Visit note: jellyfish robot for test pools

The customer is an integrator who equips university test pools. He wants a free-swimming robot that moves like a jellyfish, by opening and closing a flexible bell. Each one goes to a single laboratory, which adds its own sensors and writes its own swimming patterns. He expects to take five a year.

The pools hold fresh water, 1.4 m deep, so the robot must be sealed to IP68 at that depth. It is lowered through a ring of 600 mm clear width with the bell open, and travels in a case with 550 mm of height. One person lifts it, so 10 kg is the limit.

What the laboratories want:
- Level swimming at about 0.1 m/s, for 20 minutes on a charge, with no cable to the shore.
- Strokes that can differ round the bell, since uneven strokes are what they study.
- A head that can point up, level or down, and go from up to down within a minute. They measure the flow round the robot, so changing attitude must not stir the water. Holding an attitude must take no power.
- Neutral buoyancy, with or without 0.1 kg of their own sensors kept dry near the top.
- A radio link at 433 MHz to the PC that they already have.
- A view of the working parts from outside, because it is also used for teaching.

Their technicians will open it, charge it and repair it on a bench with hand tools. The bell will tear sooner or later and should be replaceable there.

He can sell it if it costs us no more than 12,000 euros to build, with nothing extra up front for the first batch.

The designer's answer:

**Mass is volume**

A neutral robot weighs what it displaces, so 10 kg also means ten litres at most. A barrel of 206 mm diameter and 138 mm height gives π × 1.03² × 1.38 = 4.6 litres. With a domed head, the drives outside and the legs, I estimate 8.3 litres in all. A bigger hull would only have to be filled with ballast.

At 1.4 m the water presses with 0.14 bar. On the 6 mm floor, held at a radius of 98 mm, that is 0.75 × 0.014 × 98² / 6² = 2.8 MPa, so sealing matters more than strength. The hull needs ribs, bosses, a socket and board posts. A mould would have to be paid for by five hulls a year, and the cost aim leaves nothing for it. I print the hull in PA12 powder, machine the faces that seal or fit, and then impregnate all of it with epoxy, because sintered nylon is porous. The head is turned acrylic, with a dome 4 mm thick, so the top of the works stays in view. Twelve M4 screws close it on a 3 mm O-ring in a groove 2.3 mm deep, a squeeze of 23%.

**Closing the bell**

At 0.1 m/s a bell 400 mm across has a drag of about 0.5 × 1000 × 0.126 × 0.1² = 0.6 N. A jet comes in pulses, and the opening stroke takes much of it back, so I want well over ten times that at the paddles.

One central drive for all the legs would be cheaper, but it can't make uneven strokes. I use four legs, each with its own servo. A straight leg from a hip high on the hull, at a radius of 110 mm, is the simplest. To bring its tip in to a radius of 50 mm it would pass the servo boxes at about 85 mm, and they stand out to 95 mm; the skin would lie on them. So the leg gets a knee. A rocker on the servo's shaft drives two bars: one steers the upper link, the other the lower. Over 60° of rocker the upper link swings about 21° and the lower about 44°. The knee stays outside 113 mm while the tip goes from 247 to 50 mm.

The middle of the paddle travels some 172 mm in that stroke, or 0.164 m per radian. The servo's rated 1.4 N m gives 1.4 / 0.164 = 8.5 N there, 34 N for four legs. Its stall torque is 4.3 N m, which gives up to 28 N with the bell open, and the linkage must survive that. The forces inside are far larger than at the paddle: up to about 220 N in bar one and 180 N in bar two.

The lower link, bar three, is the slender one. Its section behind the knee is about 7.4 x 5 mm: 28 × 129 / 46 = 79 MPa at stall. Glass-filled nylon loses half its stiffness when soaked, so this bar is PBT-GF30. Moulded, that breaks at about 130 MPa; the strength of the milled stock has to be confirmed before release. The stout links stay in PA6-GF30, and the rocker with its return is aluminium. All are milled from stock.

The links lie in planes 6 mm apart, so every pivot is loaded off centre. Each has a ceramic bearing, 5 x 10 x 4. A stainless spacer and a wide nut leave the bearing's eye 0.2 mm of end play and take its tilt, so the bearing carries only the radial load.

The servo lies in an acetal box under the hull. Its 8 mm stainless shaft leaves through a lip seal and a ball bearing. Acetal takes up next to no water, so the seats keep their size. A rubber bung round the lead keeps a flooded box from flooding the hull.

The skin is one sheet of 0.5 mm latex, cut flat and held by three screws on each leg. Its ends meet at the front leg, where they lap by 40 mm and are stuck with peelable cement. A technician can open it there, fold it back and reach the legs.

**Turning without touching the water**

Fins or a steered jet would stir the water, and pumped ballast would upset the buoyancy. So I move the centre of gravity inside the dry hull. One weight on an arm would always pull to one side. Two brass weights of 1 kg each cancel when they stand opposite. Side by side, 60° apart, they shift the centre of gravity by 2 × 83 × cos 30° / 8.24 = 17 mm.

It must also move up and down, by about 30 mm. Lifting only the 2 kg of weights would take 30 × 8.24 / 2 = 124 mm of travel. With weights 80 mm high, that fills nearly the whole space between floor and crown. Instead the whole carriage climbs, with motors, plates and weights, about 5 kg by estimate. A stroke of 50 mm is then enough.

Tipped on its side, a weight needs 9.81 × 0.083 = 0.81 N m, plus a little for its arm. A flat NEMA 17 stepper gives 0.1 N m running. Through a worm and a 53-tooth wheel at 30% efficiency that is 0.1 × 53 × 0.3 = 1.6 N m. The lift carries about 50 N of weight and 9 N of friction. Its worm, 31-tooth wheel and 18-tooth pinion on a rack give 0.1 × 31 × 0.3 / 0.009 = 103 N. Spur gears would waste less but need a brake. The worm's lead angle is 3.2°, so it locks itself and holding takes no current. The same motor and worm serve all three drives, which helps the cost.

The carriage slides on a 15 mm square steel guide, which also stops it from turning. The weights sweep a radius of 95 mm inside a wall at 98 mm, so the leads up the wall are sunk into channels. The guide is hollow, and the harness to the upper motors runs inside it. One 16-way ribbon ties the carriage to the boards on the floor.

A copper slug of 168 g trims the buoyancy. A millimetre of it weighs 7.7 g, so 0.1 kg of sensors is balanced by a slug 13 mm shorter, out of 22 mm.

Those sensors need a firm place and a lead, since anything loose near the top would be swept up by the weights. On the head they would need a slack lead, which the weights could catch too. So they are tied on a nylon shelf that two screws hold on the hull's rim. It clears the weights by 2.5 mm at the top of the lift. The head leaves about 50 cm³ above it, which takes 0.1 kg only if it fills that room at twice the density of water, so I have to ask the customer how bulky the sensors are. A four-way plug beside it brings 5 V and a serial line from the controller. The sensors sit about 93 mm off the axis and shift the centre of gravity by 0.1 × 93 / 8.24 = 1.1 mm, which the weights can take back.

**Building and opening it**

The servo boxes go under the hull, then boards and battery on the floor. The finished carriage on its guide is lowered in, the sensor shelf is screwed on over the weights, and the head finds the guide's top by a funnel. Legs and skin come last. There is no socket in the shell: the 2.6 Ah pack is charged in place with the head off. A magnet key on the barrel switches the robot on.

**Against the visit note**

- Mass: 8.24 kg of 10 kg, met.
- Width with the bell fully open: about 506 mm of 600 mm, met. Height: about 460 mm of 550 mm, met.
- IP68 at 1.4 m: to be tested. The closed hull can be vacuum-tested through its relief valve.
- 0.1 m/s: to be tested.
- Uneven strokes: met, with one servo to a leg.
- 20 minutes: with four servos at 1.3 A and 0.4 A for the boards and the laboratory's sensors, 2.6 Ah / 5.6 A = 28 minutes with the steppers at rest, but about 17 if all three ran without a pause, so the controller has to hold them to 12 of the 20 minutes. To be tested.
- Head up to head down in a minute: the lift takes 50 / 1.1 = 45 s; how fast the body follows, and how well it settles level, are to be tested. Steering moves no part in the water, but the body itself still stirs it as it turns: partly met. No drive can turn a body without that, so before release I ask the customer whether the laboratories can let the water settle before they measure. Holding takes no power: met.
- Neutral buoyancy with and without 0.1 kg: within the slug's range by estimate, to be tested in a tank. The laboratory's sensors have their shelf and their plug in the dry space under the head.
- Radio under water: to be tested.
- View of the working parts: only partly met. The clear head shows the lift drive and the top of the carriage; the nylon hull and the closed bell hide most of the rest. Before the hull is released I ask the customer whether this is enough for teaching, with the legs shown on the bench under a folded-back bell; if not, the barrel must be clear acrylic, whose strength at the ribs and cost have to be worked out.
- Charging, repair and a new bell on the bench, with hand tools: met.
- 12,000 euros: not costed; parts and hours have to be summed before release. Nothing extra up front: met as far as moulds go, since no piece needs one. The printed hull, links milled without tooling, bought servos and three equal steppers keep the cost down.

Some weak spots stay open. At the top of the lift the robot turns head down; that is how it dives, so it homes the lift at its foot before launch. The legs have no stops beyond the servos' limits; these must be added, or the reach beyond shown to be harmless. The weights have no encoders: the controller counts steps from a magnet switch and must keep them 60° apart, since they touch at 59°. The worms overhang on the motor shafts, and a tipped weight pushes its worm lengthwise with 0.81 / 0.0265 = 31 N: the motor's axial limit has to be checked, or a thrust bearing added. The slug is only taped down; it needs a screwed clamp, which isn't in the model yet. Beyond about 12° of outward swing the latex has to stretch, which costs torque: its share of the rated 1.4 N m must be worked out, and the skirt cut wider if that is too much. The joint between rocker and return should be calculated for bar two's 180 N, then tried at servo stall.

design.py (build123d, millimetres) builds the pieces and their assembly, and ends with product, the parts list, where each made piece names the folder of its shop programs. Its other words: bodies: what moves as one, the first standing still; joins: how the copies of a body hold; joints: a tree, each at 0 in the pose drawn; stops: copies that meet at the end of a range; loops: pins that close a linkage; couples: gears, screws, belts and cables; cables: drawn only; order: each copy with the way it comes from, and how far; show: about six seconds of the product at work; stands: false if it is held, hung or bolted down; slings: cloth or cord fast to two bodies; bends: pressed aside as the other moves; yearly: how many are made in a year; spec: the ratings, loads, sizes and flows of such a product; drives: what moves each axis; tools: tool points with their payload; balances: it walks, flies, swims or balances. Part 1 of 4:

FILE: design.py
"""Jellyfish robot: a dry hull under a clear head, four six-bar legs with a latex skin, and two weights that shift its centre of gravity."""
import math
from functools import cache

from build123d import *


# ---------------------------------------------------------------- threads
PITCH = {2: 0.4, 2.5: 0.45, 3: 0.5, 4: 0.7, 6: 1}
CLEAR = {2: 2.2, 2.5: 2.7, 3: 3.4, 4: 4.5}
SINK = 2.24  # head of an ISO 10642 screw, in diameters
LEAD_IN, GUIDE_LEAD_IN = 0.3, 1
GLUE, SNUG, TIGHT = 0.05, 0.05, 0.1  # a seat is this much over a bought part that is glued in, under a bearing, and under a magnet in acetal or a nylon bush
TAPPING_D, TAPPING_PILOT = 2.2, 1.7

# ---------------------------------------------------------------- hull and head; heights count from the hull's underside
HULL_Z = 230  # over the paddles' tips
HULL_H, FLANGE_R, FLANGE_T = 138, 121, 6
BARREL_R, WALL, FLOOR, HULL_EDGE = 103, 5, 6, 2
LIP_R, LIP_H, LIP_PLAY = 101.5, 3, 0.4  # centres the head
RIB_T, RIB_Z, RIB_CORNER, HIP_FACE_D = 6, 82, 8, 13.6  # round its bearing a rib is spot-faced to an eye's thickness
HEAD_H, HEAD_WALL, HEAD_BORE_R, HEAD_SIDE_R, CROWN_FLAT_R = 89, 4, 105, 72, 17
BOLT_R, BOLT_STEP = 114.5, 22.5
BOLT_ANGLES = [k * BOLT_STEP for k in range(16) if k % 4]
BOLT_WASHER = (9, 4.3, 0.8)  # ISO 7089; the screws are drawn up with 0.5 N m, which puts 13 MPa on the flange
HEAD_INSERT_D, HEAD_INSERT_L, HEAD_THREAD = 6, 8, 9.5  # brass M4 sleeves, screwed flush into M6 threads of the head on epoxy; their ends bear on the flange
HEAD_SEAL, HEAD_GROOVE_W, HEAD_GROOVE_H = (212, 3), 4, 2.3  # O-ring 212 x 3, in the hull's flange, squeezed 23%
SEAT_D, SEAT_T, SEAT_BORE, SEAT_FUNNEL, SEAT_PILOT = 30, 9.5, 19.8, 4, 1  # the guide's seat under the crown: a funnel and a round bore for its corners
PAD_W, PAD_T = 14, 2  # takes up the guide's end play
FOOT_W, FOOT_CORNER, FOOT_TOP, FOOT_FLOOR, FOOT_PLAY, DUCT_W = 24, 3, 17, 4, 0.2, 7  # the guide's socket on the floor
BOSS_D, BOSS_TOP, INSERT_D, INSERT_L, INSERT_HOLE = 8, 8, 4, 4, 5.5  # blind M3 inserts
SENSOR_AT, SENSOR_THREAD, SENSOR_L, SENSOR_HEAD_D, SENSOR_HEAD_T = (-4, 30), 10, 12, 20, 7  # M10 x 1 bulkhead
SENSOR_SEAL, SENSOR_GROOVE, SENSOR_GROOVE_H = (13, 2), (17.8, 12.2), 1.5  # O-ring 13 x 2
VENT_AT = (30, 8)  # a relief valve, in a bulkhead like the sensor's; the closed hull is vacuum-tested through it
KEY_AZIMUTH, KEY_Z, KEY_SEAT_D, KEY_SEAT_T = 146, 111, 20, 1  # the main switch: a key that clings to the back of the barrel, over the skin
KEY_D, KEY_T, KEY_FIN, KEY_EYE, KEY_MAGNET = 19.4, 6.5, (16, 4, 12), 4, (15, 5)
KEEPER = (12, 6.4, 1.6)  # the washer in the floor of its seat that the key clings to
REED_D, REED_L, REED_Z = 2.7, 10, 89  # the main switch, a barrel reed that stands in the wall under the key
CHANNEL_W, CHANNEL_T = 5, 2.2  # leads are glued into channels of the wall, clear of the weights
CHARGE_AZIMUTH, CHARGE_PLUG = 255, (5.7, 9.8, 7.5)  # the pack's charging plug, JST XH, in a notch of the lip
LAB_AZIMUTH, LAB_PLUG = 136, (5.7, 12.3, 7.5)  # the plug for the laboratory's own sensors, JST XH, in another notch
SHELF_AZIMUTH, SHELF_R, SHELF_ARC, SHELF_Z, SHELF_T = 188, (83, 103), 70, 25, 3  # their shelf stands on the rim, and passes over the weights
SHELF_FOOT, SHELF_FOOT_ANGLE, SHELF_LEG, SHELF_SCREW_T = (5.7, 12, 2), 37.5, 3, 1.5  # each foot lies in a notch, with its screw beside the leg
SHELF_TIES, SHELF_TIE_D = (87, 98), 3.4  # two rows of holes for cable ties

# ---------------------------------------------------------------- legs; r runs outward, t anticlockwise along the pivots
LEG_AZIMUTH = (180, 270, 0, 90)
ROCKER_POSE = (5, 5, 15, -3)  # degrees outward from plumb
ROCKER_RANGE = (-30, 30)  # the servos' limits; the four paddles close without meeting, and a closed skirt grows taut at about 12
HIP, SHAFT = (110, 94), (65, -18)  # r, z
LINK_W, LINK_T, LAYER = 12, 5, 6
BAR2_T, BAR3_T, SIDE_T, BAR1_T, ROCKER_T = (k * LAYER - LINK_T / 2 for k in (-1, 0, 1, 2, 3))  # where each link's thickness begins
SIDE_PIN, KNEE, SHIN_PIN, SHIN = 94, 114, 30, 211
INNER_PIN, OUTER_PIN, ROCKER_L, BAR1_L, BAR2_L, BAR_W = 39, 67, 80, 85, 78, 7.5
GUARD_IN, GUARD_OUT, SIDE_GUARD, SHIN_GUARD_END = 7, 9.5, (49, 118), 27  # ledges that keep the skin off the pivots
SHIN_HEAD_END, SHIN_ROOT_W, SHIN_W, SHIN_EDGE = 37, 7.5, 6, 6.5
SHIN_SHOULDER, SHIN_BLEND = 6, 15  # behind the eye of bar 2, the shoulder slopes into the root; a stalled servo puts about 80 MPa there
SIDE_SKIN_HOLES, SHIN_SKIN_HOLES, SKIN_HOLE_DEPTH = (24, 72, 102), (22, 194), 6
SKIN_WASHER_D, SKIN_WASHER_T, SKIN_PINCH, SKIN_NUT = 10, 0.5, 0.1, (4, 1.6)  # wide washers pinch the latex, so that its holes bear no load
EYE_D, EYE_L, EYE_SCREW, EYE_BORE, EYE_SEAT = 13, 16, 10.5, 8.4, 4.2
LAP, LAP_PLAY, LAP_LEAD_IN, LAP_ROOT = 3, 0.06, 1.3, 1.5  # the lap of eye and bar; the eye butts on the bar's shoulder
BAR_INSERT_D, BAR_INSERT_HEAD, BAR_INSERT_HEAD_T = 3.5, 4.8, 0.4  # a headed M2.5 insert in each lap takes the eye's screw
PIVOT_D, PIVOT_BORE, PIVOT_BEARING_D, PIVOT_BEARING_W, PIVOT_RING_D = 3, 5, 10, 4, 6.6  # ceramic bearing MR105
PIVOT_GAP = LAYER - LINK_T  # a spacer keeps the eye this far from its link
PIVOT_BEARING_AT = PIVOT_GAP + EYE_SEAT - PIVOT_BEARING_W
THRUST_D, END_PLAY = 12, 0.2  # an eye runs between the faces of spacer and nut, which take its tilt; the spacer's sleeve alone sets their distance
THRUST_FACE, SLEEVE_END, SLEEVE_EDGE = PIVOT_GAP - END_PLAY / 2, PIVOT_GAP + LINK_T + END_PLAY / 2, 0.2
NUT_T, NUT_FLATS, NUT_FLATS_T = 4, 12, 2  # two flats for a spanner
ROCKER_END = ROCKER_L - LINK_W / 2
BRIDGE_T, TONGUE_W, TONGUE_PLAY, NOTCH_R, ROCKER_THREAD = 4, 8, 0.08, 1.5, 7  # the joint of the rocker and its return
CROSS_PIN = (2, 4)  # one through each ear of the rocker takes the return's twist
PADDLE_L, PADDLE_T, PADDLE_RIB, PADDLE_PLAY = 74, 2, 2.3, 0.2
PADDLE_SECTION = ((5, 0), (18, 5.5), (32, 17))  # half width and sweep, where the blade's curve begins, ends, and at its tip
PADDLE_OUTLINE = ((0, 19), (50, 32), (74, 29))  # along the blade, half width
PADDLE_CORNER, PADDLE_HOLE_0, PADDLE_HOLE_STEP, PADDLE_HOLES = 4, 10, 8.5, 7
PADDLE_SCREWS = 6  # from the two sides in turn
PADDLE_HOLE_D = 2.4  # ISO 273 medium for M2, so that the sintered row meets the threads of bar 3
PADDLE_AT, SHIN_MIDDLE = SHIN - PADDLE_L, SHIN_W / 2 - SHIN_EDGE
PADDLE_HOLE_X = [PADDLE_HOLE_0 + k * PADDLE_HOLE_STEP for k in range(PADDLE_HOLES)]
SKIN_T, SKIN_TOP, SKIN_BOTTOM, SKIN_R = 0.5, 80, -220, 70  # even folds without creases
SKIN_SPAN = (211, 292)  # from leg to leg at its top and its hem, the same in each quarter
FLAP_FOLD, FLAP_W, FLAP_ANGLE, FLAP_R = (16, 55), (43, 9), 75, 3  # at its top and its hem: how far past a side leg the opened skin turns out, and how far out it turns back
# The skin goes all round. It stands opened, with both front quarters turned back; to swim, their ends are brought forward,
# lapped under the front leg's three screws, and stuck together with peelable latex cement
SKIN_LAP, SKIN_GAP = 20, 3  # each end reaches this far past the front leg, and turned back it lies this far off the rear quarter
SKINNED_LEGS, SIDE_LEGS, FRONT_LEG, REAR_LEG = (0, 3, 2), (0, 2), 1, 3

# ---------------------------------------------------------------- servo box; x along r, y along t, z up from the hull's underside
BOX_R, BOX_T = 54, 25.5  # its middle, and its shaft face
BOX_W, BOX_L, BOX_H, BOX_ROOF, BOX_RIM, BOX_FLANGE, BOX_FILLET = 66, 46, 29, 5, 8, 5.5, 4
BOX_END, SHAFT_X = BOX_T + BOX_L + BOX_FLANGE, SHAFT[0] - BOX_R
LID_W, LID_H, LID_T, GASKET_T, GASKET_SQUEEZE = BOX_W + 2 * BOX_RIM, 39, 3, 2, 0.3
LID_SUNK = [(x, z) for x in (-22, 0, 22) for z in (-2.8, -36.2)] + [(-37.5, -29), (37.5, -29)]
LID_CAPPED = [(-37.5, -10), (37.5, -10)]
LID_THREAD, LID_POCKET = 6.3, 1.3  # the servo's case reaches into the lid
ROOM_W, ROOM_H, ROOM_CORNER, ROOM_FLOOR, WELL_W, RECESS_D, RECESS_T = 60, 23.6, 4, 33.5, 44.8, 22, 31.5
BOX_SCREWS = ((17, 31), (17, 66), (91, 36))  # r, t
LEAD_AT, LEAD_D, LEAD_SEAL_BORE, SEAL_CORD, SEAL_GROOVE_W, SEAL_GROOVE_H = (29, 58), 9, 12, 2.5, 3.4, 1.9  # O-ring 12 x 2.5, squeezed 24%
CORE_D, BUNG_D, BUNG_T, BUNG_Z = 1.3, 10, 4, -5  # the servo's three cores leave through a rubber bung, which keeps a flooded box from the hull
SHAFT_D, SHAFT_FLAT, SHAFT_PLAY, SHAFT_WAY = 8, 5, 0.02, 9
LIP_SEAL_D, LIP_SEAL_W = 14, 4  # radial seal 8 x 14 x 4
CAP_D, CAP_T, CAP_BORE, CAP_PILOT, CAP_SCREW_R, CAP_THREAD = 32, 4, 10.5, 1, 12.5, 5
CAP_BEARING_D, CAP_BEARING_W, CAP_RING_D = LIP_SEAL_D, 3.5, 9.8  # MR148 open; its outer ring stands out of the cap as a pilot, and seats on the seal's rim, clear of the lip
HORN_D, HORN_T, HORN_AT, HORN_SCREW_R, COUPLING_T, SPIGOT_D, SPIGOT_L = 21, 2.5, 36, 7.5, 2, 6, 1  # the servo's round horn
SHAFT_NECK = HORN_AT - COUPLING_T - ROCKER_T - LINK_T  # from the coupling flange to the rocker
SHAFT_STUB, SHAFT_THREAD = LINK_T - 0.2, 8
SERVO_L, SERVO_W, SERVO_H, SERVO_TOP = 43.8, 22.4, 40, 39.5  # HS-7980TH
LUG_AT, LUG_T, LUG_L, LUG_W, LUG_HOLES, LUG_THREAD = 47, 3, 59, 18, (52, 10), 10.5

# ---------------------------------------------------------------- carriage; heights count from the bottom plate's underside, the rack faces -y
# The lift takes the centre of gravity through the centre of buoyancy: homed at its foot the robot floats head up, and at its top it turns head down to dive
CARRIAGE_Z, STROKE = 74, 50
PLATE_D, PLATE_T, PLATE_GAP, HUB_D, HUB_L = 160, 5, 83, 37, 9
TOP = 2 * PLATE_T + PLATE_GAP
MIDDLE = TOP / 2
TUBE_D, TUBE_BORE, TUBE_SEAT, TUBE_SCREW_Z, TUBE_SCREWS = 31, 25, 2, 9.5, (0, 270)
TUBE_L = TOP - 2 * TUBE_SEAT
TUBE_HOLES = [(angle, z) for z in (TUBE_SCREW_Z - TUBE_SEAT, TUBE_L + TUBE_SEAT - TUBE_SCREW_Z) for angle in TUBE_SCREWS]
FIT, RUN, PRESS, SLIP = 0.02, 0.06, 0.04, 0.1  # off a shaft that slides in, off one that runs, onto one that is pressed; in a spacer's bore
GUIDE_W, GUIDE_CORNER, GUIDE_L, GUIDE_PLAY = 15, 2, 217.5, 0.25
GUIDE_TUBE, GUIDE_BORE = 20, 10  # its faces and corners, which fit and run, are milled from round tube
GUIDE_SLOT, GUIDE_PORT_Z, GUIDE_HOLE = (8, 12), 200, (2, 24)  # the harness goes in by an open slot at the foot, and comes out at the back near the top
BUSHING_D, BUSHING_BORE, BUSHING_HEAD, BUSHING_L = 8, 6, 12, 3  # a flanged bush lines the upper hole
MODULE, PRESSURE_ANGLE, BACKLASH = 1, 20, 0.12
WHEEL_TEETH, LIFT_TEETH, PINION_TEETH, FACE_W = 53, 31, 18, 8
WORM_PITCH_D, WORM_HUB_D, WORM_THREAD, WORM_ENDS, WORM_SCREW = 18, 13, 6.5, (-17.5, 12), -13
WORM_TIP, WORM_ROOT = WORM_PITCH_D / 2 + MODULE, WORM_PITCH_D / 2 - 1.25 * MODULE
LEAD = math.pi * MODULE
HELIX = math.degrees(math.atan(MODULE / WORM_PITCH_D))
WHEEL_CENTRES, LIFT_CENTRES = ((teeth * MODULE + WORM_PITCH_D) / 2 for teeth in (WHEEL_TEETH, LIFT_TEETH))
WHEEL_Z, WHEEL_HUB_D, WHEEL_L, WHEEL_SCREW_Z = 15, 47, 24, 16
DISC_D, DISC_T, RING_D, RING_T, BUSH_D = 50, 2, 40, 0.8, 34
ARM_HUB_D, ARM_HUB_L, ARM_SPIGOT_D, ARM_FLAT, ARM_W, ARM_T = 42, 6.5, 39, 19, 20, 4
ARM_L = ARM_HUB_L + WHEEL_L
WHEEL_SCREWS, ARM_FLATS = (0, 120, 240), (60, 180, 300)  # set screws, and the flats that they bear on
ARM_FLANGE_T, ARM_FLANGE_H, ARM_CORNER, ARM_PLAY, WEIGHT_HOLES = 5, 45, 4, 0.1, (12, 26)
WEIGHT_FACE, WEIGHT_R, WEIGHT_ARC, WEIGHT_H, WEIGHT_SEAT, WEIGHT_CBORE = 74, 95, 59, 80, 86.5, 8
WEIGHT_AZIMUTH, WEIGHT_POCKET_Z = (210, 30), (DISC_T + ARM_T) / 2
MAGNET, MAGNET_R = (6, 3), 78.5  # a magnet in each weight's end
HOME_D, HOME_FLATS, HOME_L, HOME_R, HOME_AZIMUTH = 4, 6, 10, 75, (325, 345)  # the reed switch that it passes, screwed into its plate
MOTOR_W, MOTOR_L, MOTOR_HOLES, MOTOR_PILOT, MOTOR_SHAFT, MOTOR_SHAFT_L, MOTOR_FLAT = 42, 20, 31, 22, 5, 24, 2  # NEMA 17
MOTOR_GAP, MOTOR_BAND, MOTOR_SET_BACK = 3, (7, 22), 0.3  # the gap between its end caps widens to a band in each side
MOTOR_X, MOTOR_THREAD, MOUNT_T, MOUNT_H, MOUNT_END, WING_H, WING_BEVEL = 26.5, 4.5, 3, 37.5, 57, 27, 3.5
WORM_Z = WHEEL_Z + FACE_W / 2
ANGLE_X, ANGLE_FOOT, ANGLE_SCREWS, ANGLE_SCREW_Y = 32, 19, (38, 51), 0
WING_Y = -WHEEL_CENTRES + MOTOR_W / 2 + 0.25
ANGLE_MIDDLE, ANGLE_Y, ANGLE_H = (ANGLE_X + MOUNT_END) / 2, WING_Y + MOUNT_T, WORM_Z - PLATE_T + WING_H / 2
DOWEL_D, DOWEL_SPAN, DOWEL_Y, DOWEL_Z = 3, 19, 4.5, 7  # two dowels in each joint of an angle set the worm's mesh
DOWEL_SLIP_D = DOWEL_D + 0.05  # they are pressed into plate and mount, and slide into the angle
FOOT_DOWELS = [(ANGLE_MIDDLE + side * DOWEL_SPAN / 2, DOWEL_Y) for side in (-1, 1)]
WING_DOWELS = [(ANGLE_MIDDLE + side * DOWEL_SPAN / 2, side * DOWEL_Z) for side in (-1, 1)]
WINDOW_PLAY, WINDOW_CORNER, WINDOW_X = 0.75, 2, 20
SLIDER_W, SLIDER_Y, SLIDER_T, SLIDER_SCREWS = 52, (-15, 22), 10, [(x, y) for x in (-20, 20) for y in (-9, 16)]
SLIDER_CBORE_D, SLIDER_CBORE, RELIEF_W, RELIEF_T = 6, 4, FOOT_W + 1, 3  # the relief comes down over the guide's socket
SHOE_W, SHOE_Y, SHOE_T, SHOE_CORNER, SHOE_PLAY, RACK_WAY = 23, (-15, 11), 8, 3.5, 0.06, (9, 12.3)  # the upper slider
RACK_W, RACK_T, RACK_L, RACK_END, RACK_END_T, RACK_GAPS = 8, 4, 140, 9, 1.7, (-18, 2)
RACK_EDGE = 0.5  # the teeth's ends are chamfered, and so pass the round corners of their way and the tube's bore
RACK_Z = CARRIAGE_Z - FOOT_FLOOR  # its lower end, over the guide's foot; the lower slider stops on it
RACK_SCREWS = (8, 52, 136)  # up from its lower end
LIFT_Z, LIFT_X = 120, 47
RACK_GAP_X = [LIFT_Z + k * LEAD for k in range(RACK_GAPS[0], RACK_GAPS[1] + 1)]
RACK_PITCH_Y = -(GUIDE_W / 2 + RACK_T - MODULE)
LIFT_Y = RACK_PITCH_Y - PINION_TEETH * MODULE / 2
LIFT_WORM_Y = LIFT_Y + LIFT_CENTRES
BRACKET_W, BRACKET_Y, BRACKET_BASE, BRACKET_H, CHEEK_T, CHEEK_W, CHEEK_CORNER = 51, (-52, 16), 10, 43, 12, 34, 3
BRACKET_SCREWS = [(x, y) for x in (-19, 19) for y in (-44.5, 9)]
BRACKET_CBORE_D, BRACKET_CBORE = 8, 4.2  # their heads are sunk in the base
LIFT_SHAFT_D, LIFT_SHAFT_END, LIFT_FLAT, LIFT_BEARING_D, LIFT_BEARING_W, SHOULDER_D, SHOULDER_T = 10, 50, 4.5, 22, 6, 19, 2  # bearings 6900
COVER_W, COVER_T, COVER_HOLES, COVER_BORE, COVER_THREAD = 32, 2, 25, 17, 7.5
PINION_W, PINION_HUB_D, PINION_L, PINION_SCREW, SPACER_D = 9, 16, 17, 13, 13.5
LIFT_HUB_D, LIFT_HUB_L, LIFT_SCREW, LIFT_RECESS_D, LIFT_RECESS_T = 17, 9, 12.5, 19, 1
LIFT_SHAFT_L = LIFT_SHAFT_END + BRACKET_W / 2
LIFT_FLATS, LIFT_FLAT_L = (BRACKET_W / 2 - PINION_W / 2 + PINION_SCREW, BRACKET_W / 2 + LIFT_X + FACE_W / 2 - LIFT_SCREW), 6  # under the set screws
LONG_SPACER = BRACKET_W / 2 - LIFT_BEARING_W - PINION_W / 2
END_FLOAT = 0.2
SHORT_SPACER = BRACKET_W - SHOULDER_T - 2 * LIFT_BEARING_W - LONG_SPACER - PINION_L - END_FLOAT
SADDLE_H, SADDLE_T, SADDLE_L, SADDLE_GAP, SADDLE_SCREWS = 9.5, 3, 60, 43, (25, 51)  # holds the lift motor over its window
SLUG_D, SLUG_L, SLUG_FRONT = 33, 22, -35.5
SLUG_AT, TAPE_T, TAPE_W = (-48, SLUG_FRONT + SLUG_L / 2), 0.1, 24
PLUG_AT, PLUG = (4, 50), (20, 24, 6)
LOWER_PLUG_AT, EAR_SPAN, EAR_Y, EAR_W, EAR_T = (50, -6), 26, 8, 6, 2  # a second one is screwed under the bottom plate, over the stepper board
RIBBON_SKEW = 15  # it is turned inward with its ribbon's lane, so that the ribbon's loop stays under the plate
MOTOR_LEAD_AT, MOTOR_LEAD_HOLE = (60, -30), 10  # through the bottom plate

# ---------------------------------------------------------------- electronics on the floor, between the servo leads
DECK_TURN = 18
BOARD_W, BOARD_H, BOARD_T, BOARD_R, BOARD_Z, BOARD_CORNER = 70, 46, 1.6, 64, 10, 2
BOARD_HOLES, BOARD_HOLE_D, POST_D, POST_HOLE = (63, 39), 2.4, 5.5, 6.3
BOARD_TURNS = {"Controller board": 0, "Pull-up board": 90, "Stepper board": 270}
BATTERY, BATTERY_AT = (68, 58, 13), (2, -59)  # it lies on the floor between the bosses, 3 under weight motor 1 at the foot of the lift
CRADLE_T, CRADLE_H, CRADLE_PLAY, STRAP_W, STRAP_T, STRAP_FOOT = 2, 6, 0.4, 12, 1.2, 7
STRAP_X, SWELL, FOAM = -3, 2.2, (STRAP_W, 50, 3)  # the strap passes beside that motor, and holds the pack by foam, so that it has room to swell
STRAP_SPAN = BATTERY[1] + 2 * (CRADLE_PLAY + STRAP_T) + STRAP_FOOT
CLIP_W, CLIP_FOOT, CLIP_WAY, CLIP_Y = 6, 3, (21, 6.4), -5  # its way is 0.3 lower than a JST PHD socket with the ribbon on it
ANTENNA_AT, ANTENNA_R, ANTENNA_Z = (-24, 19.5), 95, 19  # a quarter-wave wire, from the controller along the wall
PROBES, PROBE_Z = ((-32.5, -10), (-32.5, -6)), 6.5  # two bare wires, from the controller down to the floor, find a leak
LIFT_HOME, REED_END = (-7, -20), 7  # a reed switch on the controller; near the foot of the lift a magnet in the bottom plate comes down over its end
LIFT_MAGNET = (8, 10)  # pressed flush with the plate's top, it stands out below, and gives the reed 4 mT when the lift is 9 over its stop
# Sockets: where each one's mouth lies along an edge of its board, the way it faces, and how far its plug goes in
JST_GH, JST_PH, JST_XH, XT30, SERVO_PLUG = 4, 5, 8, 11, 9
SOCKETS = {
    "Controller board": {"power": (4, 180, JST_GH), "depth": (22, 270, JST_GH), "sensors": (-13, 90, JST_GH), "steppers": (4, 0, JST_GH)},
    "Pull-up board": {"battery": (7, 180, XT30), "servo 1": (-9, 180, SERVO_PLUG), "servo 2": (-15, 270, SERVO_PLUG), "servo 3": (-4, 270, SERVO_PLUG),
                      "steppers": (12, 270, JST_XH), "servo 4": (-9, 0, SERVO_PLUG), "controller": (6, 0, JST_GH), "key": (4, 90, JST_GH)},
    "Stepper board": {"controller": (4, 180, JST_GH), "supply": (-21, 270, JST_XH), "mechanism": (-4, 0, JST_PH)},
}

UP = (Align.CENTER, Align.CENTER, Align.MIN)
CORNER = (Align.MIN, Align.MIN, Align.MIN)
FLIP = Rot(180, 0, 0)


def sin(degrees):
    return math.sin(math.radians(degrees))


def cos(degrees):
    return math.cos(math.radians(degrees))


def tan(degrees):
    return math.tan(math.radians(degrees))


def grid(width, height, x=0, y=0):
    """The four corners of a hole pattern."""
    return [(x + i * width / 2, y + j * height / 2) for i in (-1, 1) for j in (-1, 1)]


# ---------------------------------------------------------------- hole patterns
CAP_SCREWS = [(CAP_SCREW_R * cos(angle), CAP_SCREW_R * sin(angle)) for angle in (180, 300, 60)]
LUG_SCREWS, MOTOR_SCREWS, COVER_SCREWS = grid(*LUG_HOLES, y=SHAFT[1]), grid(MOTOR_HOLES, MOTOR_HOLES), grid(COVER_HOLES, COVER_HOLES)
ANGLE_INSERTS = [(x, ANGLE_SCREW_Y) for x in ANGLE_SCREWS]  # the plastic plate has inserts for the angle and the slider
# the top plate lies upside down, so its y runs against the carriage's
TOP_THREADS = ([(-x, ANGLE_SCREW_Y, 3) for x in ANGLE_SCREWS] + [(x, -y, 4) for x, y in BRACKET_SCREWS]
               + [(x, -y, 3) for x, y in grid(*SADDLE_SCREWS, LIFT_X, LIFT_WORM_Y)])
HOME_AT = [(HOME_R * cos(azimuth), side * HOME_R * sin(azimuth)) for azimuth, side in zip(HOME_AZIMUTH, (1, -1))]  # each in its own plate
LANE = Rot(0, 0, DECK_TURN) * Pos(*LOWER_PLUG_AT) * Rot(0, 0, RIBBON_SKEW)
LOWER_PLUG = LANE * FLIP
EARS = [(side * EAR_SPAN / 2, EAR_Y) for side in (-1, 1)]
PLUG_SCREWS = [tuple((LOWER_PLUG * Pos(*ear)).position)[:2] for ear in EARS]
LIFT_MAGNET_AT = tuple((Rot(0, 0, DECK_TURN) * Pos(LIFT_HOME[0] + REED_END, BOARD_R + LIFT_HOME[1])).position)[:2]


# ================================================================ sections and tools that several pieces share
def half_section(*corners):
    """Half of a round piece's section, from (radius, z) corners."""
    with BuildSketch(Plane.XZ) as section:
        Polygon(*corners, align=None)
    return section.sketch


def sleeve_corners(outside, bore, length):
    """A plain sleeve, with a lead-in at each edge."""
    a, b, edge = bore / 2, outside / 2, LEAD_IN
    return [(a + edge, 0), (b - edge, 0), (b, edge), (b, length - edge), (b - edge, length), (a + edge, length), (a, length - edge), (a, edge)]


@cache
def sleeve(outside, bore, length):
    with BuildPart() as part:
        revolve(half_section(*sleeve_corners(outside, bore, length)), Axis.Z)
    return part.part


def core_depth(d, depth):
    """How deep a blind hole is drilled for a thread of that depth."""
    return depth + 1.6 * PITCH[d]


@cache
def tapped(d, depth):
    """The room of a blind tapped hole, from z = 0 down."""
    core, drilled = (d - PITCH[d]) / 2, core_depth(d, depth)
    with BuildPart() as part:
        revolve(half_section((0, 0), (0, -drilled - core / tan(59)), (core, -drilled), (core, -depth), (d / 2, -depth), (d / 2, 0)), Axis.Z)
    return part.part


def gear_section(teeth, z=0, turn=0):
    """Involute teeth; the first points along +x."""
    pitch = teeth * MODULE / 2
    base, root, tip = pitch * cos(PRESSURE_ANGLE), pitch - 1.25 * MODULE, pitch + MODULE
    involute = lambda r: math.degrees(math.tan(a := math.acos(base / max(r, base))) - a)
    half = lambda r: math.degrees((LEAD - BACKLASH) / 4 / pitch) + involute(pitch) - involute(r)
    at = lambda r, angle: Vector(r * cos(angle), r * sin(angle), z)
    low = max(root, base)
    flank = (low, (low + tip) / 2, tip)
    edges = []
    for k in range(teeth):
        middle, following = turn + 360 * k / teeth, turn + 360 * (k + 1) / teeth
        for side in (-1, 1):
            edges.append(Edge.make_three_point_arc(*(at(r, middle + side * half(r)) for r in flank)))
            if low > root:
                edges.append(Edge.make_line(at(root, middle + side * half(low)), at(low, middle + side * half(low))))
        edges.append(Edge.make_line(at(tip, middle - half(tip)), at(tip, middle + half(tip))))
        edges.append(Edge.make_line(at(root, middle + half(low)), at(root, following - half(low))))
    return Face(Wire(edges))


def wheel_sections(teeth):
    """Both faces of a worm wheel, whose teeth lean by the worm's lead angle."""
    twist = math.degrees(FACE_W * tan(HELIX) / (teeth * MODULE))
    return [gear_section(teeth, 0, -twist), gear_section(teeth, FACE_W, twist)]


def mouth_of(builder, axis, end):
    """The edges round the opening in a piece's first or last face along an axis."""
    return builder.faces().sort_by(axis)[end].inner_wires()[0].edges()


def radial(angle, radius, z):
    """A place on a hub whose z axis points outward."""
    return Rot(0, 0, angle) * Pos(radius, 0, z) * Rot(0, 90, 0)


def bearing_seat():
    """The stepped bore of a pivot's bearing, cut from z = 0 down at each place in use."""
    CounterBoreHole(EYE_BORE / 2, (PIVOT_BEARING_D - SNUG) / 2, EYE_SEAT, LINK_T)
    CounterSinkHole(EYE_BORE / 2, PIVOT_BEARING_D / 2 + LEAD_IN, LINK_T, 90)


# ================================================================ the leg's linkage
def meet(a, to_a, b, to_b):
    """The outer of the two points that lie at these distances from a and b."""
    span = math.dist(a, b)
    ux, uz = (b[0] - a[0]) / span, (b[1] - a[1]) / span
    along = (to_a**2 - to_b**2 + span**2) / (2 * span)
    aside = math.sqrt(to_a**2 - along**2)
    return a[0] + along * ux - aside * uz, a[1] + along * uz + aside * ux


def on_link(a, b, along, outward=0):
    span = math.dist(a, b)
    ux, uz = (b[0] - a[0]) / span, (b[1] - a[1]) / span
    return a[0] + along * ux - outward * uz, a[1] + along * uz + outward * ux


@cache
def pivots(leg):
    """r and z of each pivot of a leg."""
    angle = ROCKER_POSE[leg]
    inner, outer = ((SHAFT[0] + arm * sin(angle), SHAFT[1] - arm * cos(angle)) for arm in (INNER_PIN, OUTER_PIN))
    side = meet(HIP, SIDE_PIN, inner, BAR1_L)
    knee = on_link(HIP, side, KNEE)
    return {"hip": HIP, "shaft": SHAFT, "inner": inner, "outer": outer, "side": side, "knee": knee, "shin": meet(knee, SHIN_PIN, outer, BAR2_L)}


# ================================================================ hull and head
def board_place(name):
    return Rot(0, 0, DECK_TURN + BOARD_TURNS[name]) * Pos(0, BOARD_R, BOARD_Z)


HIP_FACES = [[Rot(0, 0, azimuth) * Pos(HIP[0], side * RIB_T / 2, HIP[1]) * Rot(-90 * side, 0, 0) for azimuth in LEG_AZIMUTH] for side in (1, -1)]
HIP_FACE_T = (RIB_T - LINK_T) / 2
FLOOR_INSERTS = [Rot(0, 0, azimuth) * Pos(*spot) for azimuth in LEG_AZIMUTH for spot in BOX_SCREWS]
BATTERY_PLACE = Rot(0, 0, DECK_TURN) * Pos(*BATTERY_AT, FLOOR)
STRAP_PLACE = BATTERY_PLACE * Pos(STRAP_X, 0, BOARD_Z - FLOOR)
CLIP_PLACE = board_place("Stepper board") * Pos(BOARD_HOLES[0] / 2, 0, BOARD_T)
BOARD_POSTS = [board_place(name) * Pos(x, y) for name in BOARD_TURNS for x, y in grid(*BOARD_HOLES)]
STRAP_POSTS = [STRAP_PLACE * Pos(0, side * STRAP_SPAN / 2) for side in (-1, 1)]
DECK_POSTS, CLIP_POSTS = BOARD_POSTS[:-2] + STRAP_POSTS, BOARD_POSTS[-2:]
INSIDE_R = BARREL_R - WALL
KEY_SEAT = radial(KEY_AZIMUTH, BARREL_R - KEY_SEAT_T, KEY_Z)
KEEPER_SEAT = KEY_SEAT * Pos(0, 0, -KEEPER[2])
MAIN_REED = Rot(0, 0, KEY_AZIMUTH) * Pos(INSIDE_R + REED_D / 2, 0, REED_Z)
CHARGE_SEAT = Rot(0, 0, CHARGE_AZIMUTH) * Pos(LIP_R - LIP_PLAY, 0, HULL_H)
LAB_SEAT = Rot(0, 0, LAB_AZIMUTH) * Pos(LIP_R - LIP_PLAY, 0, HULL_H)
SHELF = Rot(0, 0, SHELF_AZIMUTH) * Pos(0, 0, HULL_H)
SHELF_FEET = [Rot(0, 0, side * SHELF_FOOT_ANGLE) * Pos(LIP_R - LIP_PLAY, 0) for side in (-1, 1)]
SHELF_SCREWS = [foot * Pos(0, side * SHELF_SCREW_T) for side, foot in zip((-1, 1), SHELF_FEET)]


def make_hull():
    """Sintered nylon is porous: once it is cut, it is impregnated all over, the faces of its O-rings too"""
    inside, under = INSIDE_R, HULL_H - FLANGE_T
    lip, top = HEAD_BORE_R - LIP_PLAY, HULL_H + LIP_H
    quarters = [Rot(0, 0, azimuth) for azimuth in LEG_AZIMUTH]
    with BuildPart() as hull:
        revolve(half_section((0, 0), (BARREL_R, 0), (BARREL_R, under), (FLANGE_R, under), (FLANGE_R, HULL_H), (lip, HULL_H), (lip, top - 1), (lip - 1, top),
                             (LIP_R, top), (LIP_R, HULL_H), (inside, HULL_H), (inside, FLOOR), (0, FLOOR)), Axis.Z)
        fillet(hull.edges().group_by(Axis.Z)[0], HULL_EDGE)
        # four ribs, each with the seat of a hip bearing
        for quarter in quarters:
            with BuildSketch(Plane(quarter * Plane.XZ.location)) as rib:
                with Locations((inside + 1, RIB_Z)):
                    Rectangle(FLANGE_R - inside - 1.1, under - RIB_Z, align=Align.MIN)
                fillet(rib.vertices().group_by(Axis.X)[-1].sort_by(Axis.Y)[0], RIB_CORNER)
            extrude(amount=RIB_T / 2, both=True)
        with Locations(HIP_FACES[0] + HIP_FACES[1]):
            Hole(HIP_FACE_D / 2, HIP_FACE_T)
        with Locations([face * Pos(0, 0, -HIP_FACE_T) for face in HIP_FACES[0]]):
            bearing_seat()
        # the O-ring lies in the flange, against its groove's inner wall
        with BuildSketch(Plane.XY.offset(HULL_H)):
            Circle(HEAD_SEAL[0] / 2 + HEAD_GROOVE_W)
            Circle(HEAD_SEAL[0] / 2, mode=Mode.SUBTRACT)
        extrude(amount=-HEAD_GROOVE_H, mode=Mode.SUBTRACT)
        with Locations([Rot(0, 0, angle) * Pos(BOLT_R, 0, HULL_H) for angle in BOLT_ANGLES]):
            Hole(CLEAR[4] / 2, FLANGE_T)
        # the guide's socket, open on one side for the harness
        with BuildSketch(Plane.XY.offset(FLOOR)):
            RectangleRounded(FOOT_W, FOOT_W, FOOT_CORNER)
        extrude(amount=FOOT_TOP - FLOOR)
        with BuildSketch(Plane.XY.offset(FOOT_TOP)):
            RectangleRounded(GUIDE_W + FOOT_PLAY, GUIDE_W + FOOT_PLAY, GUIDE_CORNER)
        extrude(amount=FOOT_FLOOR - FOOT_TOP, mode=Mode.SUBTRACT)
        chamfer(hull.faces().filter_by(Plane.XY).filter_by_position(Axis.Z, FOOT_TOP - 0.1, FOOT_TOP + 0.1)[0].inner_wires()[0].edges(), GUIDE_LEAD_IN)
        with Locations((0, 0, FLOOR)):
            Box(FOOT_W, DUCT_W, FOOT_TOP, align=(Align.MIN, Align.CENTER, Align.MIN), mode=Mode.SUBTRACT)
        # seats of the key, its keeper and its reed switch; notches for the two plugs and the sensor shelf's feet; channels for the leads
        with Locations(KEY_SEAT):
            Cylinder(KEY_SEAT_D / 2, WALL, align=UP, mode=Mode.SUBTRACT)
        with Locations(KEEPER_SEAT):
            Cylinder(KEEPER[0] / 2 + 2 * GLUE, WALL, align=UP, mode=Mode.SUBTRACT)
        with BuildSketch(Plane(Rot(0, 0, KEY_AZIMUTH) * Pos(inside, 0, REED_Z))):
            SlotCenterToCenter(REED_D, REED_D + 4 * GLUE)
        extrude(amount=REED_L + LEAD_IN, mode=Mode.SUBTRACT)
        for seat, width in ((CHARGE_SEAT, CHARGE_PLUG[1]), (LAB_SEAT, LAB_PLUG[1]), *[(SHELF * foot, SHELF_FOOT[1]) for foot in SHELF_FEET]):
            with Locations(seat):
                Box(2 * WALL, width + LIP_PLAY, LIP_H, align=UP, mode=Mode.SUBTRACT)
        for azimuth, height in ((KEY_AZIMUTH, REED_Z), (CHARGE_AZIMUTH, HULL_H), (LAB_AZIMUTH, HULL_H)):
            with Locations(Rot(0, 0, azimuth) * Pos(inside, 0, BOARD_Z)):
                Box(2 * CHANNEL_T, CHANNEL_W, height - BOARD_Z, align=UP, mode=Mode.SUBTRACT)
        # blind inserts for the servo boxes, and the ways of the servo leads, the sensor and the valve
        with Locations([insert * Pos(0, 0, HULL_EDGE) for insert in FLOOR_INSERTS]):
            Cylinder(BOSS_D / 2, BOSS_TOP - HULL_EDGE, align=UP)
        with Locations(FLOOR_INSERTS):
            Hole(INSERT_D / 2, INSERT_HOLE)
        with Locations([quarter * Pos(*LEAD_AT) for quarter in quarters]):
            Hole(LEAD_D / 2, FLOOR)
        with Locations(SENSOR_AT, VENT_AT):
            Hole(SENSOR_THREAD / 2 + 0.2, FLOOR)
        # the battery's cradle, and posts for its strap and the boards
        with Locations(BATTERY_PLACE):
            with GridLocations(BATTERY[0] + 2 * CRADLE_PLAY + CRADLE_T, 0, 2, 1):
                Box(CRADLE_T, 2 * STRAP_W, CRADLE_H, align=UP)
        with Locations([post * Pos(0, 0, FLOOR - BOARD_Z) for post in BOARD_POSTS + STRAP_POSTS]):
            Cylinder(POST_D / 2, BOARD_Z - FLOOR, align=UP)
        with Locations(BOARD_POSTS + STRAP_POSTS + [SHELF * at for at in SHELF_SCREWS]):
            Hole(TAPPING_PILOT / 2, POST_HOLE)
    return hull.part


def head_arcs(wall=0):
    """The head's outline, a side arc that runs into a crown arc: their radii, the crown's centre height, and the point where they meet."""
    reach, rise = FLANGE_R - HEAD_SIDE_R, HEAD_H - HEAD_SIDE_R
    between = (reach**2 + rise**2) / (2 * rise)
    crown = HEAD_SIDE_R + between
    centre = HEAD_H - crown
    share = (crown - wall) / between
    return HEAD_SIDE_R - wall, crown - wall, centre, (reach * share, centre * (1 - share))


def head_inside():
    """Where the bore meets the side arc, and where the crown arc meets the flat under the crown."""
    side, crown, centre, _ = head_arcs(HEAD_WALL)
    return (HEAD_BORE_R, math.sqrt(side**2 - (HEAD_BORE_R - FLANGE_R + HEAD_SIDE_R) ** 2)), (CROWN_FLAT_R, centre + math.sqrt(crown**2 - CROWN_FLAT_R**2))


CEILING = head_inside()[1][1]


def make_head():
    side, crown, _, joint = head_arcs()
    inner_side, inner_crown, _, inner_joint = head_arcs(HEAD_WALL)
    bore_top, flat_edge = head_inside()
    with BuildPart() as head:
        with BuildSketch(Plane.XZ):
            with BuildLine():
                Polyline(bore_top, (HEAD_BORE_R, 1), (HEAD_BORE_R + 0.4, 0), (FLANGE_R, 0))
                RadiusArc((FLANGE_R, 0), joint, -side)
                RadiusArc(joint, (0, HEAD_H), -crown)
                Polyline((0, HEAD_H), (0, CEILING), flat_edge)
                RadiusArc(flat_edge, inner_joint, inner_crown)
                RadiusArc(inner_joint, bore_top, inner_side)
            make_face()
        revolve(axis=Axis.Z)
        with Locations((0, 0, CEILING)):
            Cylinder((SEAT_D + GLUE) / 2, SEAT_PILOT, align=UP, mode=Mode.SUBTRACT)
        with Locations([Rot(0, 0, angle) * Pos(BOLT_R, 0) * FLIP for angle in BOLT_ANGLES]):
            add(tapped(HEAD_INSERT_D, HEAD_THREAD), mode=Mode.SUBTRACT)
    return head.part


def make_guide_seat():
    """Finds the guide's top as the head comes down, at any angle."""
    bore, outside = SEAT_BORE / 2, SEAT_D / 2
    with BuildPart() as seat:
        revolve(half_section((bore + SEAT_FUNNEL, 0), (outside, 0), (outside, SEAT_T), (bore, SEAT_T), (bore, SEAT_FUNNEL)), Axis.Z)
    return seat.part


def make_guide_pad():
    with BuildPart() as pad:
        with BuildSketch():
            RectangleRounded(PAD_W, PAD_W, GUIDE_CORNER)
        extrude(amount=PAD_T)
    return pad.part


def make_switch_key():
    """Holds the magnet that closes the main switch. It is pulled off by its fin, or by a lanyard in its eye"""
    width, thickness, height = KEY_FIN
    with BuildPart() as key:
        Cylinder(KEY_D / 2, KEY_T, align=UP)
        chamfer(key.edges().filter_by(GeomType.CIRCLE), LEAD_IN)
        with BuildSketch(Plane.XZ) as fin:
            with Locations((0, KEY_T)):
                Rectangle(width, height, align=(Align.CENTER, Align.MIN))
            fillet(fin.vertices().group_by(Axis.Y)[-1], KEY_EYE)
            with Locations((0, KEY_T + height - KEY_EYE)):
                Circle(KEY_EYE / 2, mode=Mode.SUBTRACT)
        extrude(amount=thickness / 2, both=True)
        Cylinder(KEY_MAGNET[0] / 2 + 2 * GLUE, KEY_MAGNET[1], align=UP, mode=Mode.SUBTRACT)
    return key.part


def make_sensor_shelf():
    """The laboratory ties its sensors on it. z = 0 on the hull's rim, x = 0 on the hull's axis."""
    inner, outer = SHELF_R
    depth, width, thickness = SHELF_FOOT
    reach = outer + 1
    with BuildPart() as shelf:
        with BuildSketch(Plane.XY.offset(SHELF_Z)):
            Circle(outer)
            Circle(inner, mode=Mode.SUBTRACT)
            Polygon((0, 0), (reach, -reach * tan(SHELF_ARC / 2)), (reach, reach * tan(SHELF_ARC / 2)), align=None, mode=Mode.INTERSECT)
            with Locations([(r * cos(a), r * sin(a)) for r in SHELF_TIES for a in range(-30, 31, 10)]):
                Circle(SHELF_TIE_D / 2, mode=Mode.SUBTRACT)
        extrude(amount=SHELF_T)
        for side, foot in zip((-1, 1), SHELF_FEET):
            with Locations(foot):
                Box(depth, width, thickness, align=UP)
            with Locations(foot * Pos(0, side * (SHELF_LEG - width) / 2)):
                Box(depth, SHELF_LEG, SHELF_Z + SHELF_T, align=UP)
        with Locations([at * Pos(0, 0, thickness) for at in SHELF_SCREWS]):
            Hole(BOARD_HOLE_D / 2, thickness)
    return shelf.part


# ================================================================ servo box
def facing(x, t, z, way=1):
    """A place on the box whose z axis points along +t, or against it."""
    return Pos(x, t, z) * Rot(-90 * way, 0, 0)

def make_servo_box():
    with BuildPart() as box:
        with Locations((-LID_W / 2, BOX_T, -LID_H)):
            Box(LID_W, BOX_L + BOX_FLANGE, LID_H, align=CORNER)
        # cut away from below, so that a roof and a flange stand round the case
        with Locations((-LID_W / 2, BOX_T, -LID_H)):
            Box(LID_W, BOX_L, LID_H - BOX_ROOF - BOX_H, align=CORNER, mode=Mode.SUBTRACT)
        with BuildSketch(Plane.XY.offset(-BOX_ROOF)):
            with Locations([(side * (BOX_W / 2 + BOX_RIM), BOX_T) for side in (-1, 1)]):
                RectangleRounded(2 * BOX_RIM, 2 * BOX_L, BOX_FILLET)
        extrude(amount=-BOX_H, mode=Mode.SUBTRACT)
        # the servo's room, with a ledge for each lug
        for width, floor in ((ROOM_W, LUG_AT), (WELL_W, ROOM_FLOOR)):
            with BuildSketch(Plane(facing(0, floor, SHAFT[1]))):
                RectangleRounded(width, ROOM_H, ROOM_CORNER)
            extrude(amount=BOX_END - floor, mode=Mode.SUBTRACT)
        with Locations(facing(SHAFT_X, RECESS_T, SHAFT[1])):
            Cylinder(RECESS_D / 2, ROOM_FLOOR - RECESS_T, align=UP, mode=Mode.SUBTRACT)
        with Locations([facing(x, LUG_AT, z) for x, z in LUG_SCREWS]):
            add(tapped(4, LUG_THREAD), mode=Mode.SUBTRACT)
        with Locations([facing(x, BOX_END, z) for x, z in LID_SUNK if z > -BOX_ROOF]):
            add(tapped(2, LID_THREAD), mode=Mode.SUBTRACT)
        with Locations([facing(x, BOX_END, z) for x, z in LID_SUNK + LID_CAPPED if z < -BOX_ROOF]):
            Hole(2 / 2, BOX_FLANGE + 1)
        # seat of the lip seal, and the cap's screws
        with Locations(facing(SHAFT_X, BOX_T, SHAFT[1], -1)):
            CounterBoreHole(SHAFT_WAY / 2, LIP_SEAL_D / 2, LIP_SEAL_W + CAP_PILOT, RECESS_T - BOX_T)
            CounterSinkHole(SHAFT_WAY / 2, LIP_SEAL_D / 2 + LEAD_IN, RECESS_T - BOX_T, 90)
            with Locations(CAP_SCREWS):
                add(tapped(2, CAP_THREAD), mode=Mode.SUBTRACT)
        # the lead's way through the roof, inside an O-ring
        with Locations((LEAD_AT[0] - BOX_R, LEAD_AT[1])):
            Hole(LEAD_D / 2, -SHAFT[1] - ROOM_H / 2 + ROOM_CORNER)
        with BuildSketch():
            with Locations((LEAD_AT[0] - BOX_R, LEAD_AT[1])):
                Circle((LEAD_SEAL_BORE + SEAL_CORD + SEAL_GROOVE_W) / 2)
                Circle((LEAD_SEAL_BORE + SEAL_CORD - SEAL_GROOVE_W) / 2, mode=Mode.SUBTRACT)
        extrude(amount=-SEAL_GROOVE_H, mode=Mode.SUBTRACT)
        with Locations([(r - BOX_R, t) for r, t in BOX_SCREWS]):
            Hole(CLEAR[3] / 2, BOX_ROOF)
    return box.part


def lid_outline():
    """The lid as it lies on the box, whose roof is at y = 0."""
    with BuildSketch() as outline:
        with Locations((0, LID_H / 2)):
            RectangleRounded(LID_W, LID_H, 1)
        with Locations([(x, -z) for x, z in LID_SUNK + LID_CAPPED]):
            Circle(CLEAR[2] / 2, mode=Mode.SUBTRACT)
    return outline.sketch


def make_box_lid():
    with BuildPart() as lid:
        extrude(lid_outline(), LID_T)
        with Locations([(x, -z, LID_T) for x, z in LID_SUNK]):
            CounterSinkHole(CLEAR[2] / 2, SINK, LID_T, 90)
        with BuildSketch():
            with Locations((0, -SHAFT[1])):
                RectangleRounded(WELL_W, ROOM_H, ROOM_CORNER)
        extrude(amount=LID_POCKET, mode=Mode.SUBTRACT)
    return lid.part


def make_lid_gasket():
    with BuildPart() as gasket:
        extrude(lid_outline(), GASKET_T)
        with BuildSketch():
            with Locations((0, -SHAFT[1])):
                RectangleRounded(ROOM_W, ROOM_H, ROOM_CORNER)
        extrude(amount=GASKET_T, mode=Mode.SUBTRACT)
    return gasket.part


def make_shaft_cap():
    """Carries the output bearing, and by its outer ring keeps the lip seal in."""
    seat, floor = CAP_BEARING_D / 2, CAP_BEARING_W - CAP_PILOT
    with BuildPart() as cap:
        revolve(half_section((seat, LEAD_IN), (seat + LEAD_IN, 0), (CAP_D / 2, 0), (CAP_D / 2, CAP_T - LEAD_IN), (CAP_D / 2 - LEAD_IN, CAP_T),
                             (CAP_BORE / 2, CAP_T), (CAP_BORE / 2, floor), (seat, floor)), Axis.Z)
        with Locations([(x, y, CAP_T) for x, y in CAP_SCREWS]):
            CounterSinkHole(CLEAR[2] / 2, SINK, CAP_T, 90)
    return cap.part


def make_output_shaft():
    """z = 0 on the servo's horn; the flatted end drives the rocker."""
    journal, shoulder = (SHAFT_D - SHAFT_PLAY) / 2, COUPLING_T + SHAFT_NECK
    end, spigot = shoulder + SHAFT_STUB, (SPIGOT_D - 2 * FIT) / 2
    with BuildPart() as shaft:
        revolve(half_section((0, -SPIGOT_L), (spigot, -SPIGOT_L), (spigot, 0), (HORN_D / 2, 0), (HORN_D / 2, COUPLING_T), (journal, COUPLING_T),
                             (journal, end - LEAD_IN), (journal - LEAD_IN, end), (0, end)), Axis.Z)
        with BuildSketch(Plane.XY.offset(shoulder)):
            Circle(SHAFT_D)
            SlotOverall(SHAFT_D + SHAFT_PLAY, SHAFT_FLAT - 2 * SHAFT_PLAY, mode=Mode.SUBTRACT)
        extrude(amount=SHAFT_STUB, mode=Mode.SUBTRACT)
        with Locations((0, 0, end)):
            add(tapped(3, SHAFT_THREAD), mode=Mode.SUBTRACT)
        with Locations((0, HORN_SCREW_R, COUPLING_T), (0, -HORN_SCREW_R, COUPLING_T)):
            Hole(CLEAR[2.5] / 2, COUPLING_T)
    return shaft.part


# ================================================================ links; x runs down the link, -y outward, z along the pivots
def edge_place(x, outward):
    """A place on a link's outer edge, whose z axis points outward."""
    return Pos(x, -outward, LINK_T / 2) * Rot(90, 0, 0)


ROCKER_EAR = edge_place(ROCKER_END - BRIDGE_T / 2, LINK_W / 2)
TONGUE_EDGE = Pos(-OUTER_PIN, 0, ROCKER_T - BAR3_T) * ROCKER_EAR


def make_rocker():
    notch = ROCKER_END - BRIDGE_T
    with BuildPart() as rocker:
        with BuildSketch():
            Circle(LINK_W / 2)
            Rectangle(ROCKER_END, LINK_W, align=(Align.MIN, Align.CENTER))
            SlotOverall(SHAFT_D + 2 * SHAFT_PLAY, SHAFT_FLAT, mode=Mode.SUBTRACT)
            with Locations((ROCKER_END, 0)):
                RectangleRounded(2 * BRIDGE_T, TONGUE_W, NOTCH_R, mode=Mode.SUBTRACT)
            with Locations((INNER_PIN, 0)):
                Circle(PIVOT_D / 2, mode=Mode.SUBTRACT)
        extrude(amount=LINK_T)
        with Locations(Pos(notch, 0, LINK_T / 2) * Rot(0, 90, 0)):
            add(tapped(2.5, ROCKER_THREAD), mode=Mode.SUBTRACT)
        with Locations(ROCKER_EAR):
            Hole(CROSS_PIN[0] / 2, LINK_W)
    return rocker.part


def make_rocker_return():
    """The short arm of the J. x = 0 at its pin; its tongue is let into the rocker's end."""
    end, reach = ROCKER_END - OUTER_PIN, ROCKER_T - BAR3_T
    with BuildPart() as arm:
        with BuildSketch():
            Circle(LINK_W / 2)
            Rectangle(end, LINK_W, align=(Align.MIN, Align.CENTER))
            Circle(PIVOT_D / 2, mode=Mode.SUBTRACT)
        extrude(amount=LINK_T)
        with Locations((end - BRIDGE_T / 2, 0)):
            Box(BRIDGE_T, LINK_W, reach, align=UP)
        with BuildSketch(Plane.XY.offset(reach)) as tongue:
            with Locations((end - BRIDGE_T / 2, 0)):
                Rectangle(BRIDGE_T, TONGUE_W - TONGUE_PLAY)
            fillet(tongue.vertices().group_by(Axis.X)[0], NOTCH_R + 0.2)
        extrude(amount=LINK_T)
        with Locations(Pos(end, 0, reach + LINK_T / 2) * Rot(0, 90, 0)):
            Hole(CLEAR[2.5] / 2, BRIDGE_T)
        with Locations(TONGUE_EDGE):
            Hole(CROSS_PIN[0] / 2, LINK_W)
    return arm.part


def make_side_link():
    with BuildPart() as link:
        with BuildSketch():
            with Locations((KNEE / 2, 0)):
                SlotCenterToCenter(KNEE, LINK_W)
            with Locations((SIDE_GUARD[0], -GUARD_OUT)):
                Rectangle(KNEE - SIDE_GUARD[0], GUARD_OUT, align=Align.MIN)
            with Locations((0, 0), (SIDE_PIN, 0), (KNEE, 0)):
                Circle(PIVOT_D / 2, mode=Mode.SUBTRACT)
        extrude(amount=LINK_T)
        with Locations((SIDE_GUARD[0], -GUARD_OUT)):
            Box(SIDE_GUARD[1] - SIDE_GUARD[0], GUARD_OUT - GUARD_IN, LAYER + LINK_T, align=CORNER)
        with BuildSketch():
            with Locations((KNEE, -GUARD_IN)):
                Rectangle(SIDE_GUARD[1] - KNEE, GUARD_IN - PIVOT_D, align=Align.MIN)
        extrude(amount=LINK_T)
        with Locations(edge_place(SIDE_SKIN_HOLES[0], LINK_W / 2)):
            Hole(1, LINK_W)
        with Locations([edge_place(x, GUARD_OUT) for x in SIDE_SKIN_HOLES[1:]]):
            add(tapped(2, SKIN_HOLE_DEPTH), mode=Mode.SUBTRACT)
    return link.part


def make_eye():
    """Holds a ceramic bearing against a shoulder, and is kept on it by the washer nut; the end of a bar is let into its underside."""
    with BuildPart() as eye:
        with BuildSketch() as outline:
            Circle(EYE_D / 2)
            Rectangle(EYE_L, LINK_W, align=(Align.MIN, Align.CENTER))
            fillet(outline.vertices().group_by(Axis.X)[-1], 1)
        extrude(amount=LINK_T)
        with BuildSketch():
            with Locations((EYE_L, 0)):
                SlotCenterToCenter(2 * (EYE_L - EYE_SCREW), BAR_W + LAP_PLAY)
                RegularPolygon((BAR_W + LAP_PLAY) / 2 + LAP_LEAD_IN, 4)
        extrude(amount=LAP, mode=Mode.SUBTRACT)
        with Locations(FLIP):
            bearing_seat()
        with Locations((EYE_SCREW, 0, LINK_T)):
            CounterSinkHole(CLEAR[2.5] / 2, SINK * 2.5 / 2, LINK_T, 90)
    return eye.part


def bar(length, cut_above):
    """A bar with a lap at each end, for two eyes that stand that length apart."""
    with BuildPart() as part:
        with BuildSketch():
            with Locations((length / 2, 0)):
                SlotCenterToCenter(length - 2 * EYE_SCREW, BAR_W)
            with Locations((EYE_SCREW, 0), (length - EYE_SCREW, 0)):
                Circle(BAR_INSERT_D / 2, mode=Mode.SUBTRACT)
        extrude(amount=LINK_T)
        with Locations([(x, 0, LAP * above) for x, above in zip((0, length), cut_above)]):
            Box(2 * EYE_L, LINK_W, LINK_T - LAP, align=UP, mode=Mode.SUBTRACT)
    return part.part


def make_bar_one():
    return bar(BAR1_L, (False, True))


def make_bar_two():
    return bar(BAR2_L, (False, False))


def make_bar_three():
    """Its tip falls away behind the lower skin screw, along the skin."""
    inner, root = SHIN_W - SHIN_EDGE, SHIN_ROOT_W - SHIN_EDGE
    upper, lower = SHIN_SKIN_HOLES
    tip = SHIN_EDGE - (GUARD_OUT - SHIN_EDGE) * (SHIN - lower) / (lower - upper)
    with BuildPart() as shin:
        with BuildSketch() as outline:
            with BuildLine():
                FilletPolyline((EYE_L, -GUARD_OUT), (SHIN_GUARD_END, -GUARD_OUT), (SHIN_GUARD_END, -SHIN_EDGE), (lower, -SHIN_EDGE), (SHIN, -tip), (SHIN, inner), (PADDLE_AT, inner),
                               (SHIN_HEAD_END + SHIN_SHOULDER / 2, root), (SHIN_HEAD_END - SHIN_SHOULDER / 2, LINK_W / 2), (EYE_L, LINK_W / 2),
                               radius=(0, 0, 2, 0, 1, 1, 0, SHIN_BLEND, 3, 0), close=True)
            make_face()
            with Locations((EYE_L, 0)):
                SlotCenterToCenter(2 * (EYE_L - EYE_SCREW), BAR_W)
            fillet(outline.vertices().filter_by(lambda v: abs(v.X - EYE_L) < 0.01 and abs(v.Y) < BAR_W / 2 + 0.01), LAP_ROOT)
            with Locations((EYE_SCREW, 0)):
                Circle(BAR_INSERT_D / 2, mode=Mode.SUBTRACT)
            with Locations((SHIN_PIN, 0)):
                Circle(PIVOT_D / 2, mode=Mode.SUBTRACT)
            with Locations([(PADDLE_AT + x, SHIN_MIDDLE) for x in PADDLE_HOLE_X]):
                Circle(1, mode=Mode.SUBTRACT)
        extrude(amount=LINK_T)
        Box(2 * EYE_L, LINK_W, LINK_T - LAP, align=UP, mode=Mode.SUBTRACT)
        with Locations((EYE_L, -GUARD_OUT, -LINK_T)):
            Box(SHIN_GUARD_END - EYE_L, GUARD_OUT - GUARD_IN, LINK_T, align=CORNER)
        with Locations(edge_place(upper, GUARD_OUT)):
            add(tapped(2, SKIN_HOLE_DEPTH), mode=Mode.SUBTRACT)
        with Locations(edge_place(lower, SHIN_EDGE)):
            Hole(1, SHIN_W)
    return shin.part


def make_washer_nut():
    """Its face seats on the spacer's sleeve, and runs on the eye. It is drawn up with a spanner, on threadlocker."""
    with BuildPart() as nut:
        revolve(half_section((PIVOT_D / 2, 0), (EYE_D / 2, 0), (EYE_D / 2, NUT_T - LEAD_IN), (EYE_D / 2 - LEAD_IN, NUT_T), (PIVOT_D / 2, NUT_T)), Axis.Z)
        with BuildSketch(Plane.XY.offset(NUT_T)):
            Circle(EYE_D)
            Rectangle(2 * EYE_D, NUT_FLATS, mode=Mode.SUBTRACT)
        extrude(amount=-NUT_FLATS_T, mode=Mode.SUBTRACT)
    return nut.part


def make_pivot_spacer():
    """A wide foot for the pivot on its link, and the other face that the eye runs on. The bearing's inner ring is free to slide on its sleeve."""
    bore, journal = (PIVOT_D + SLIP) / 2, (PIVOT_BORE - FIT) / 2
    with BuildPart() as spacer:
        revolve(half_section((bore, 0), (THRUST_D / 2, 0), (THRUST_D / 2, THRUST_FACE), (journal, THRUST_FACE), (journal, SLEEVE_END - SLEEVE_EDGE),
                             (journal - SLEEVE_EDGE, SLEEVE_END), (bore, SLEEVE_END)), Axis.Z)
    return spacer.part
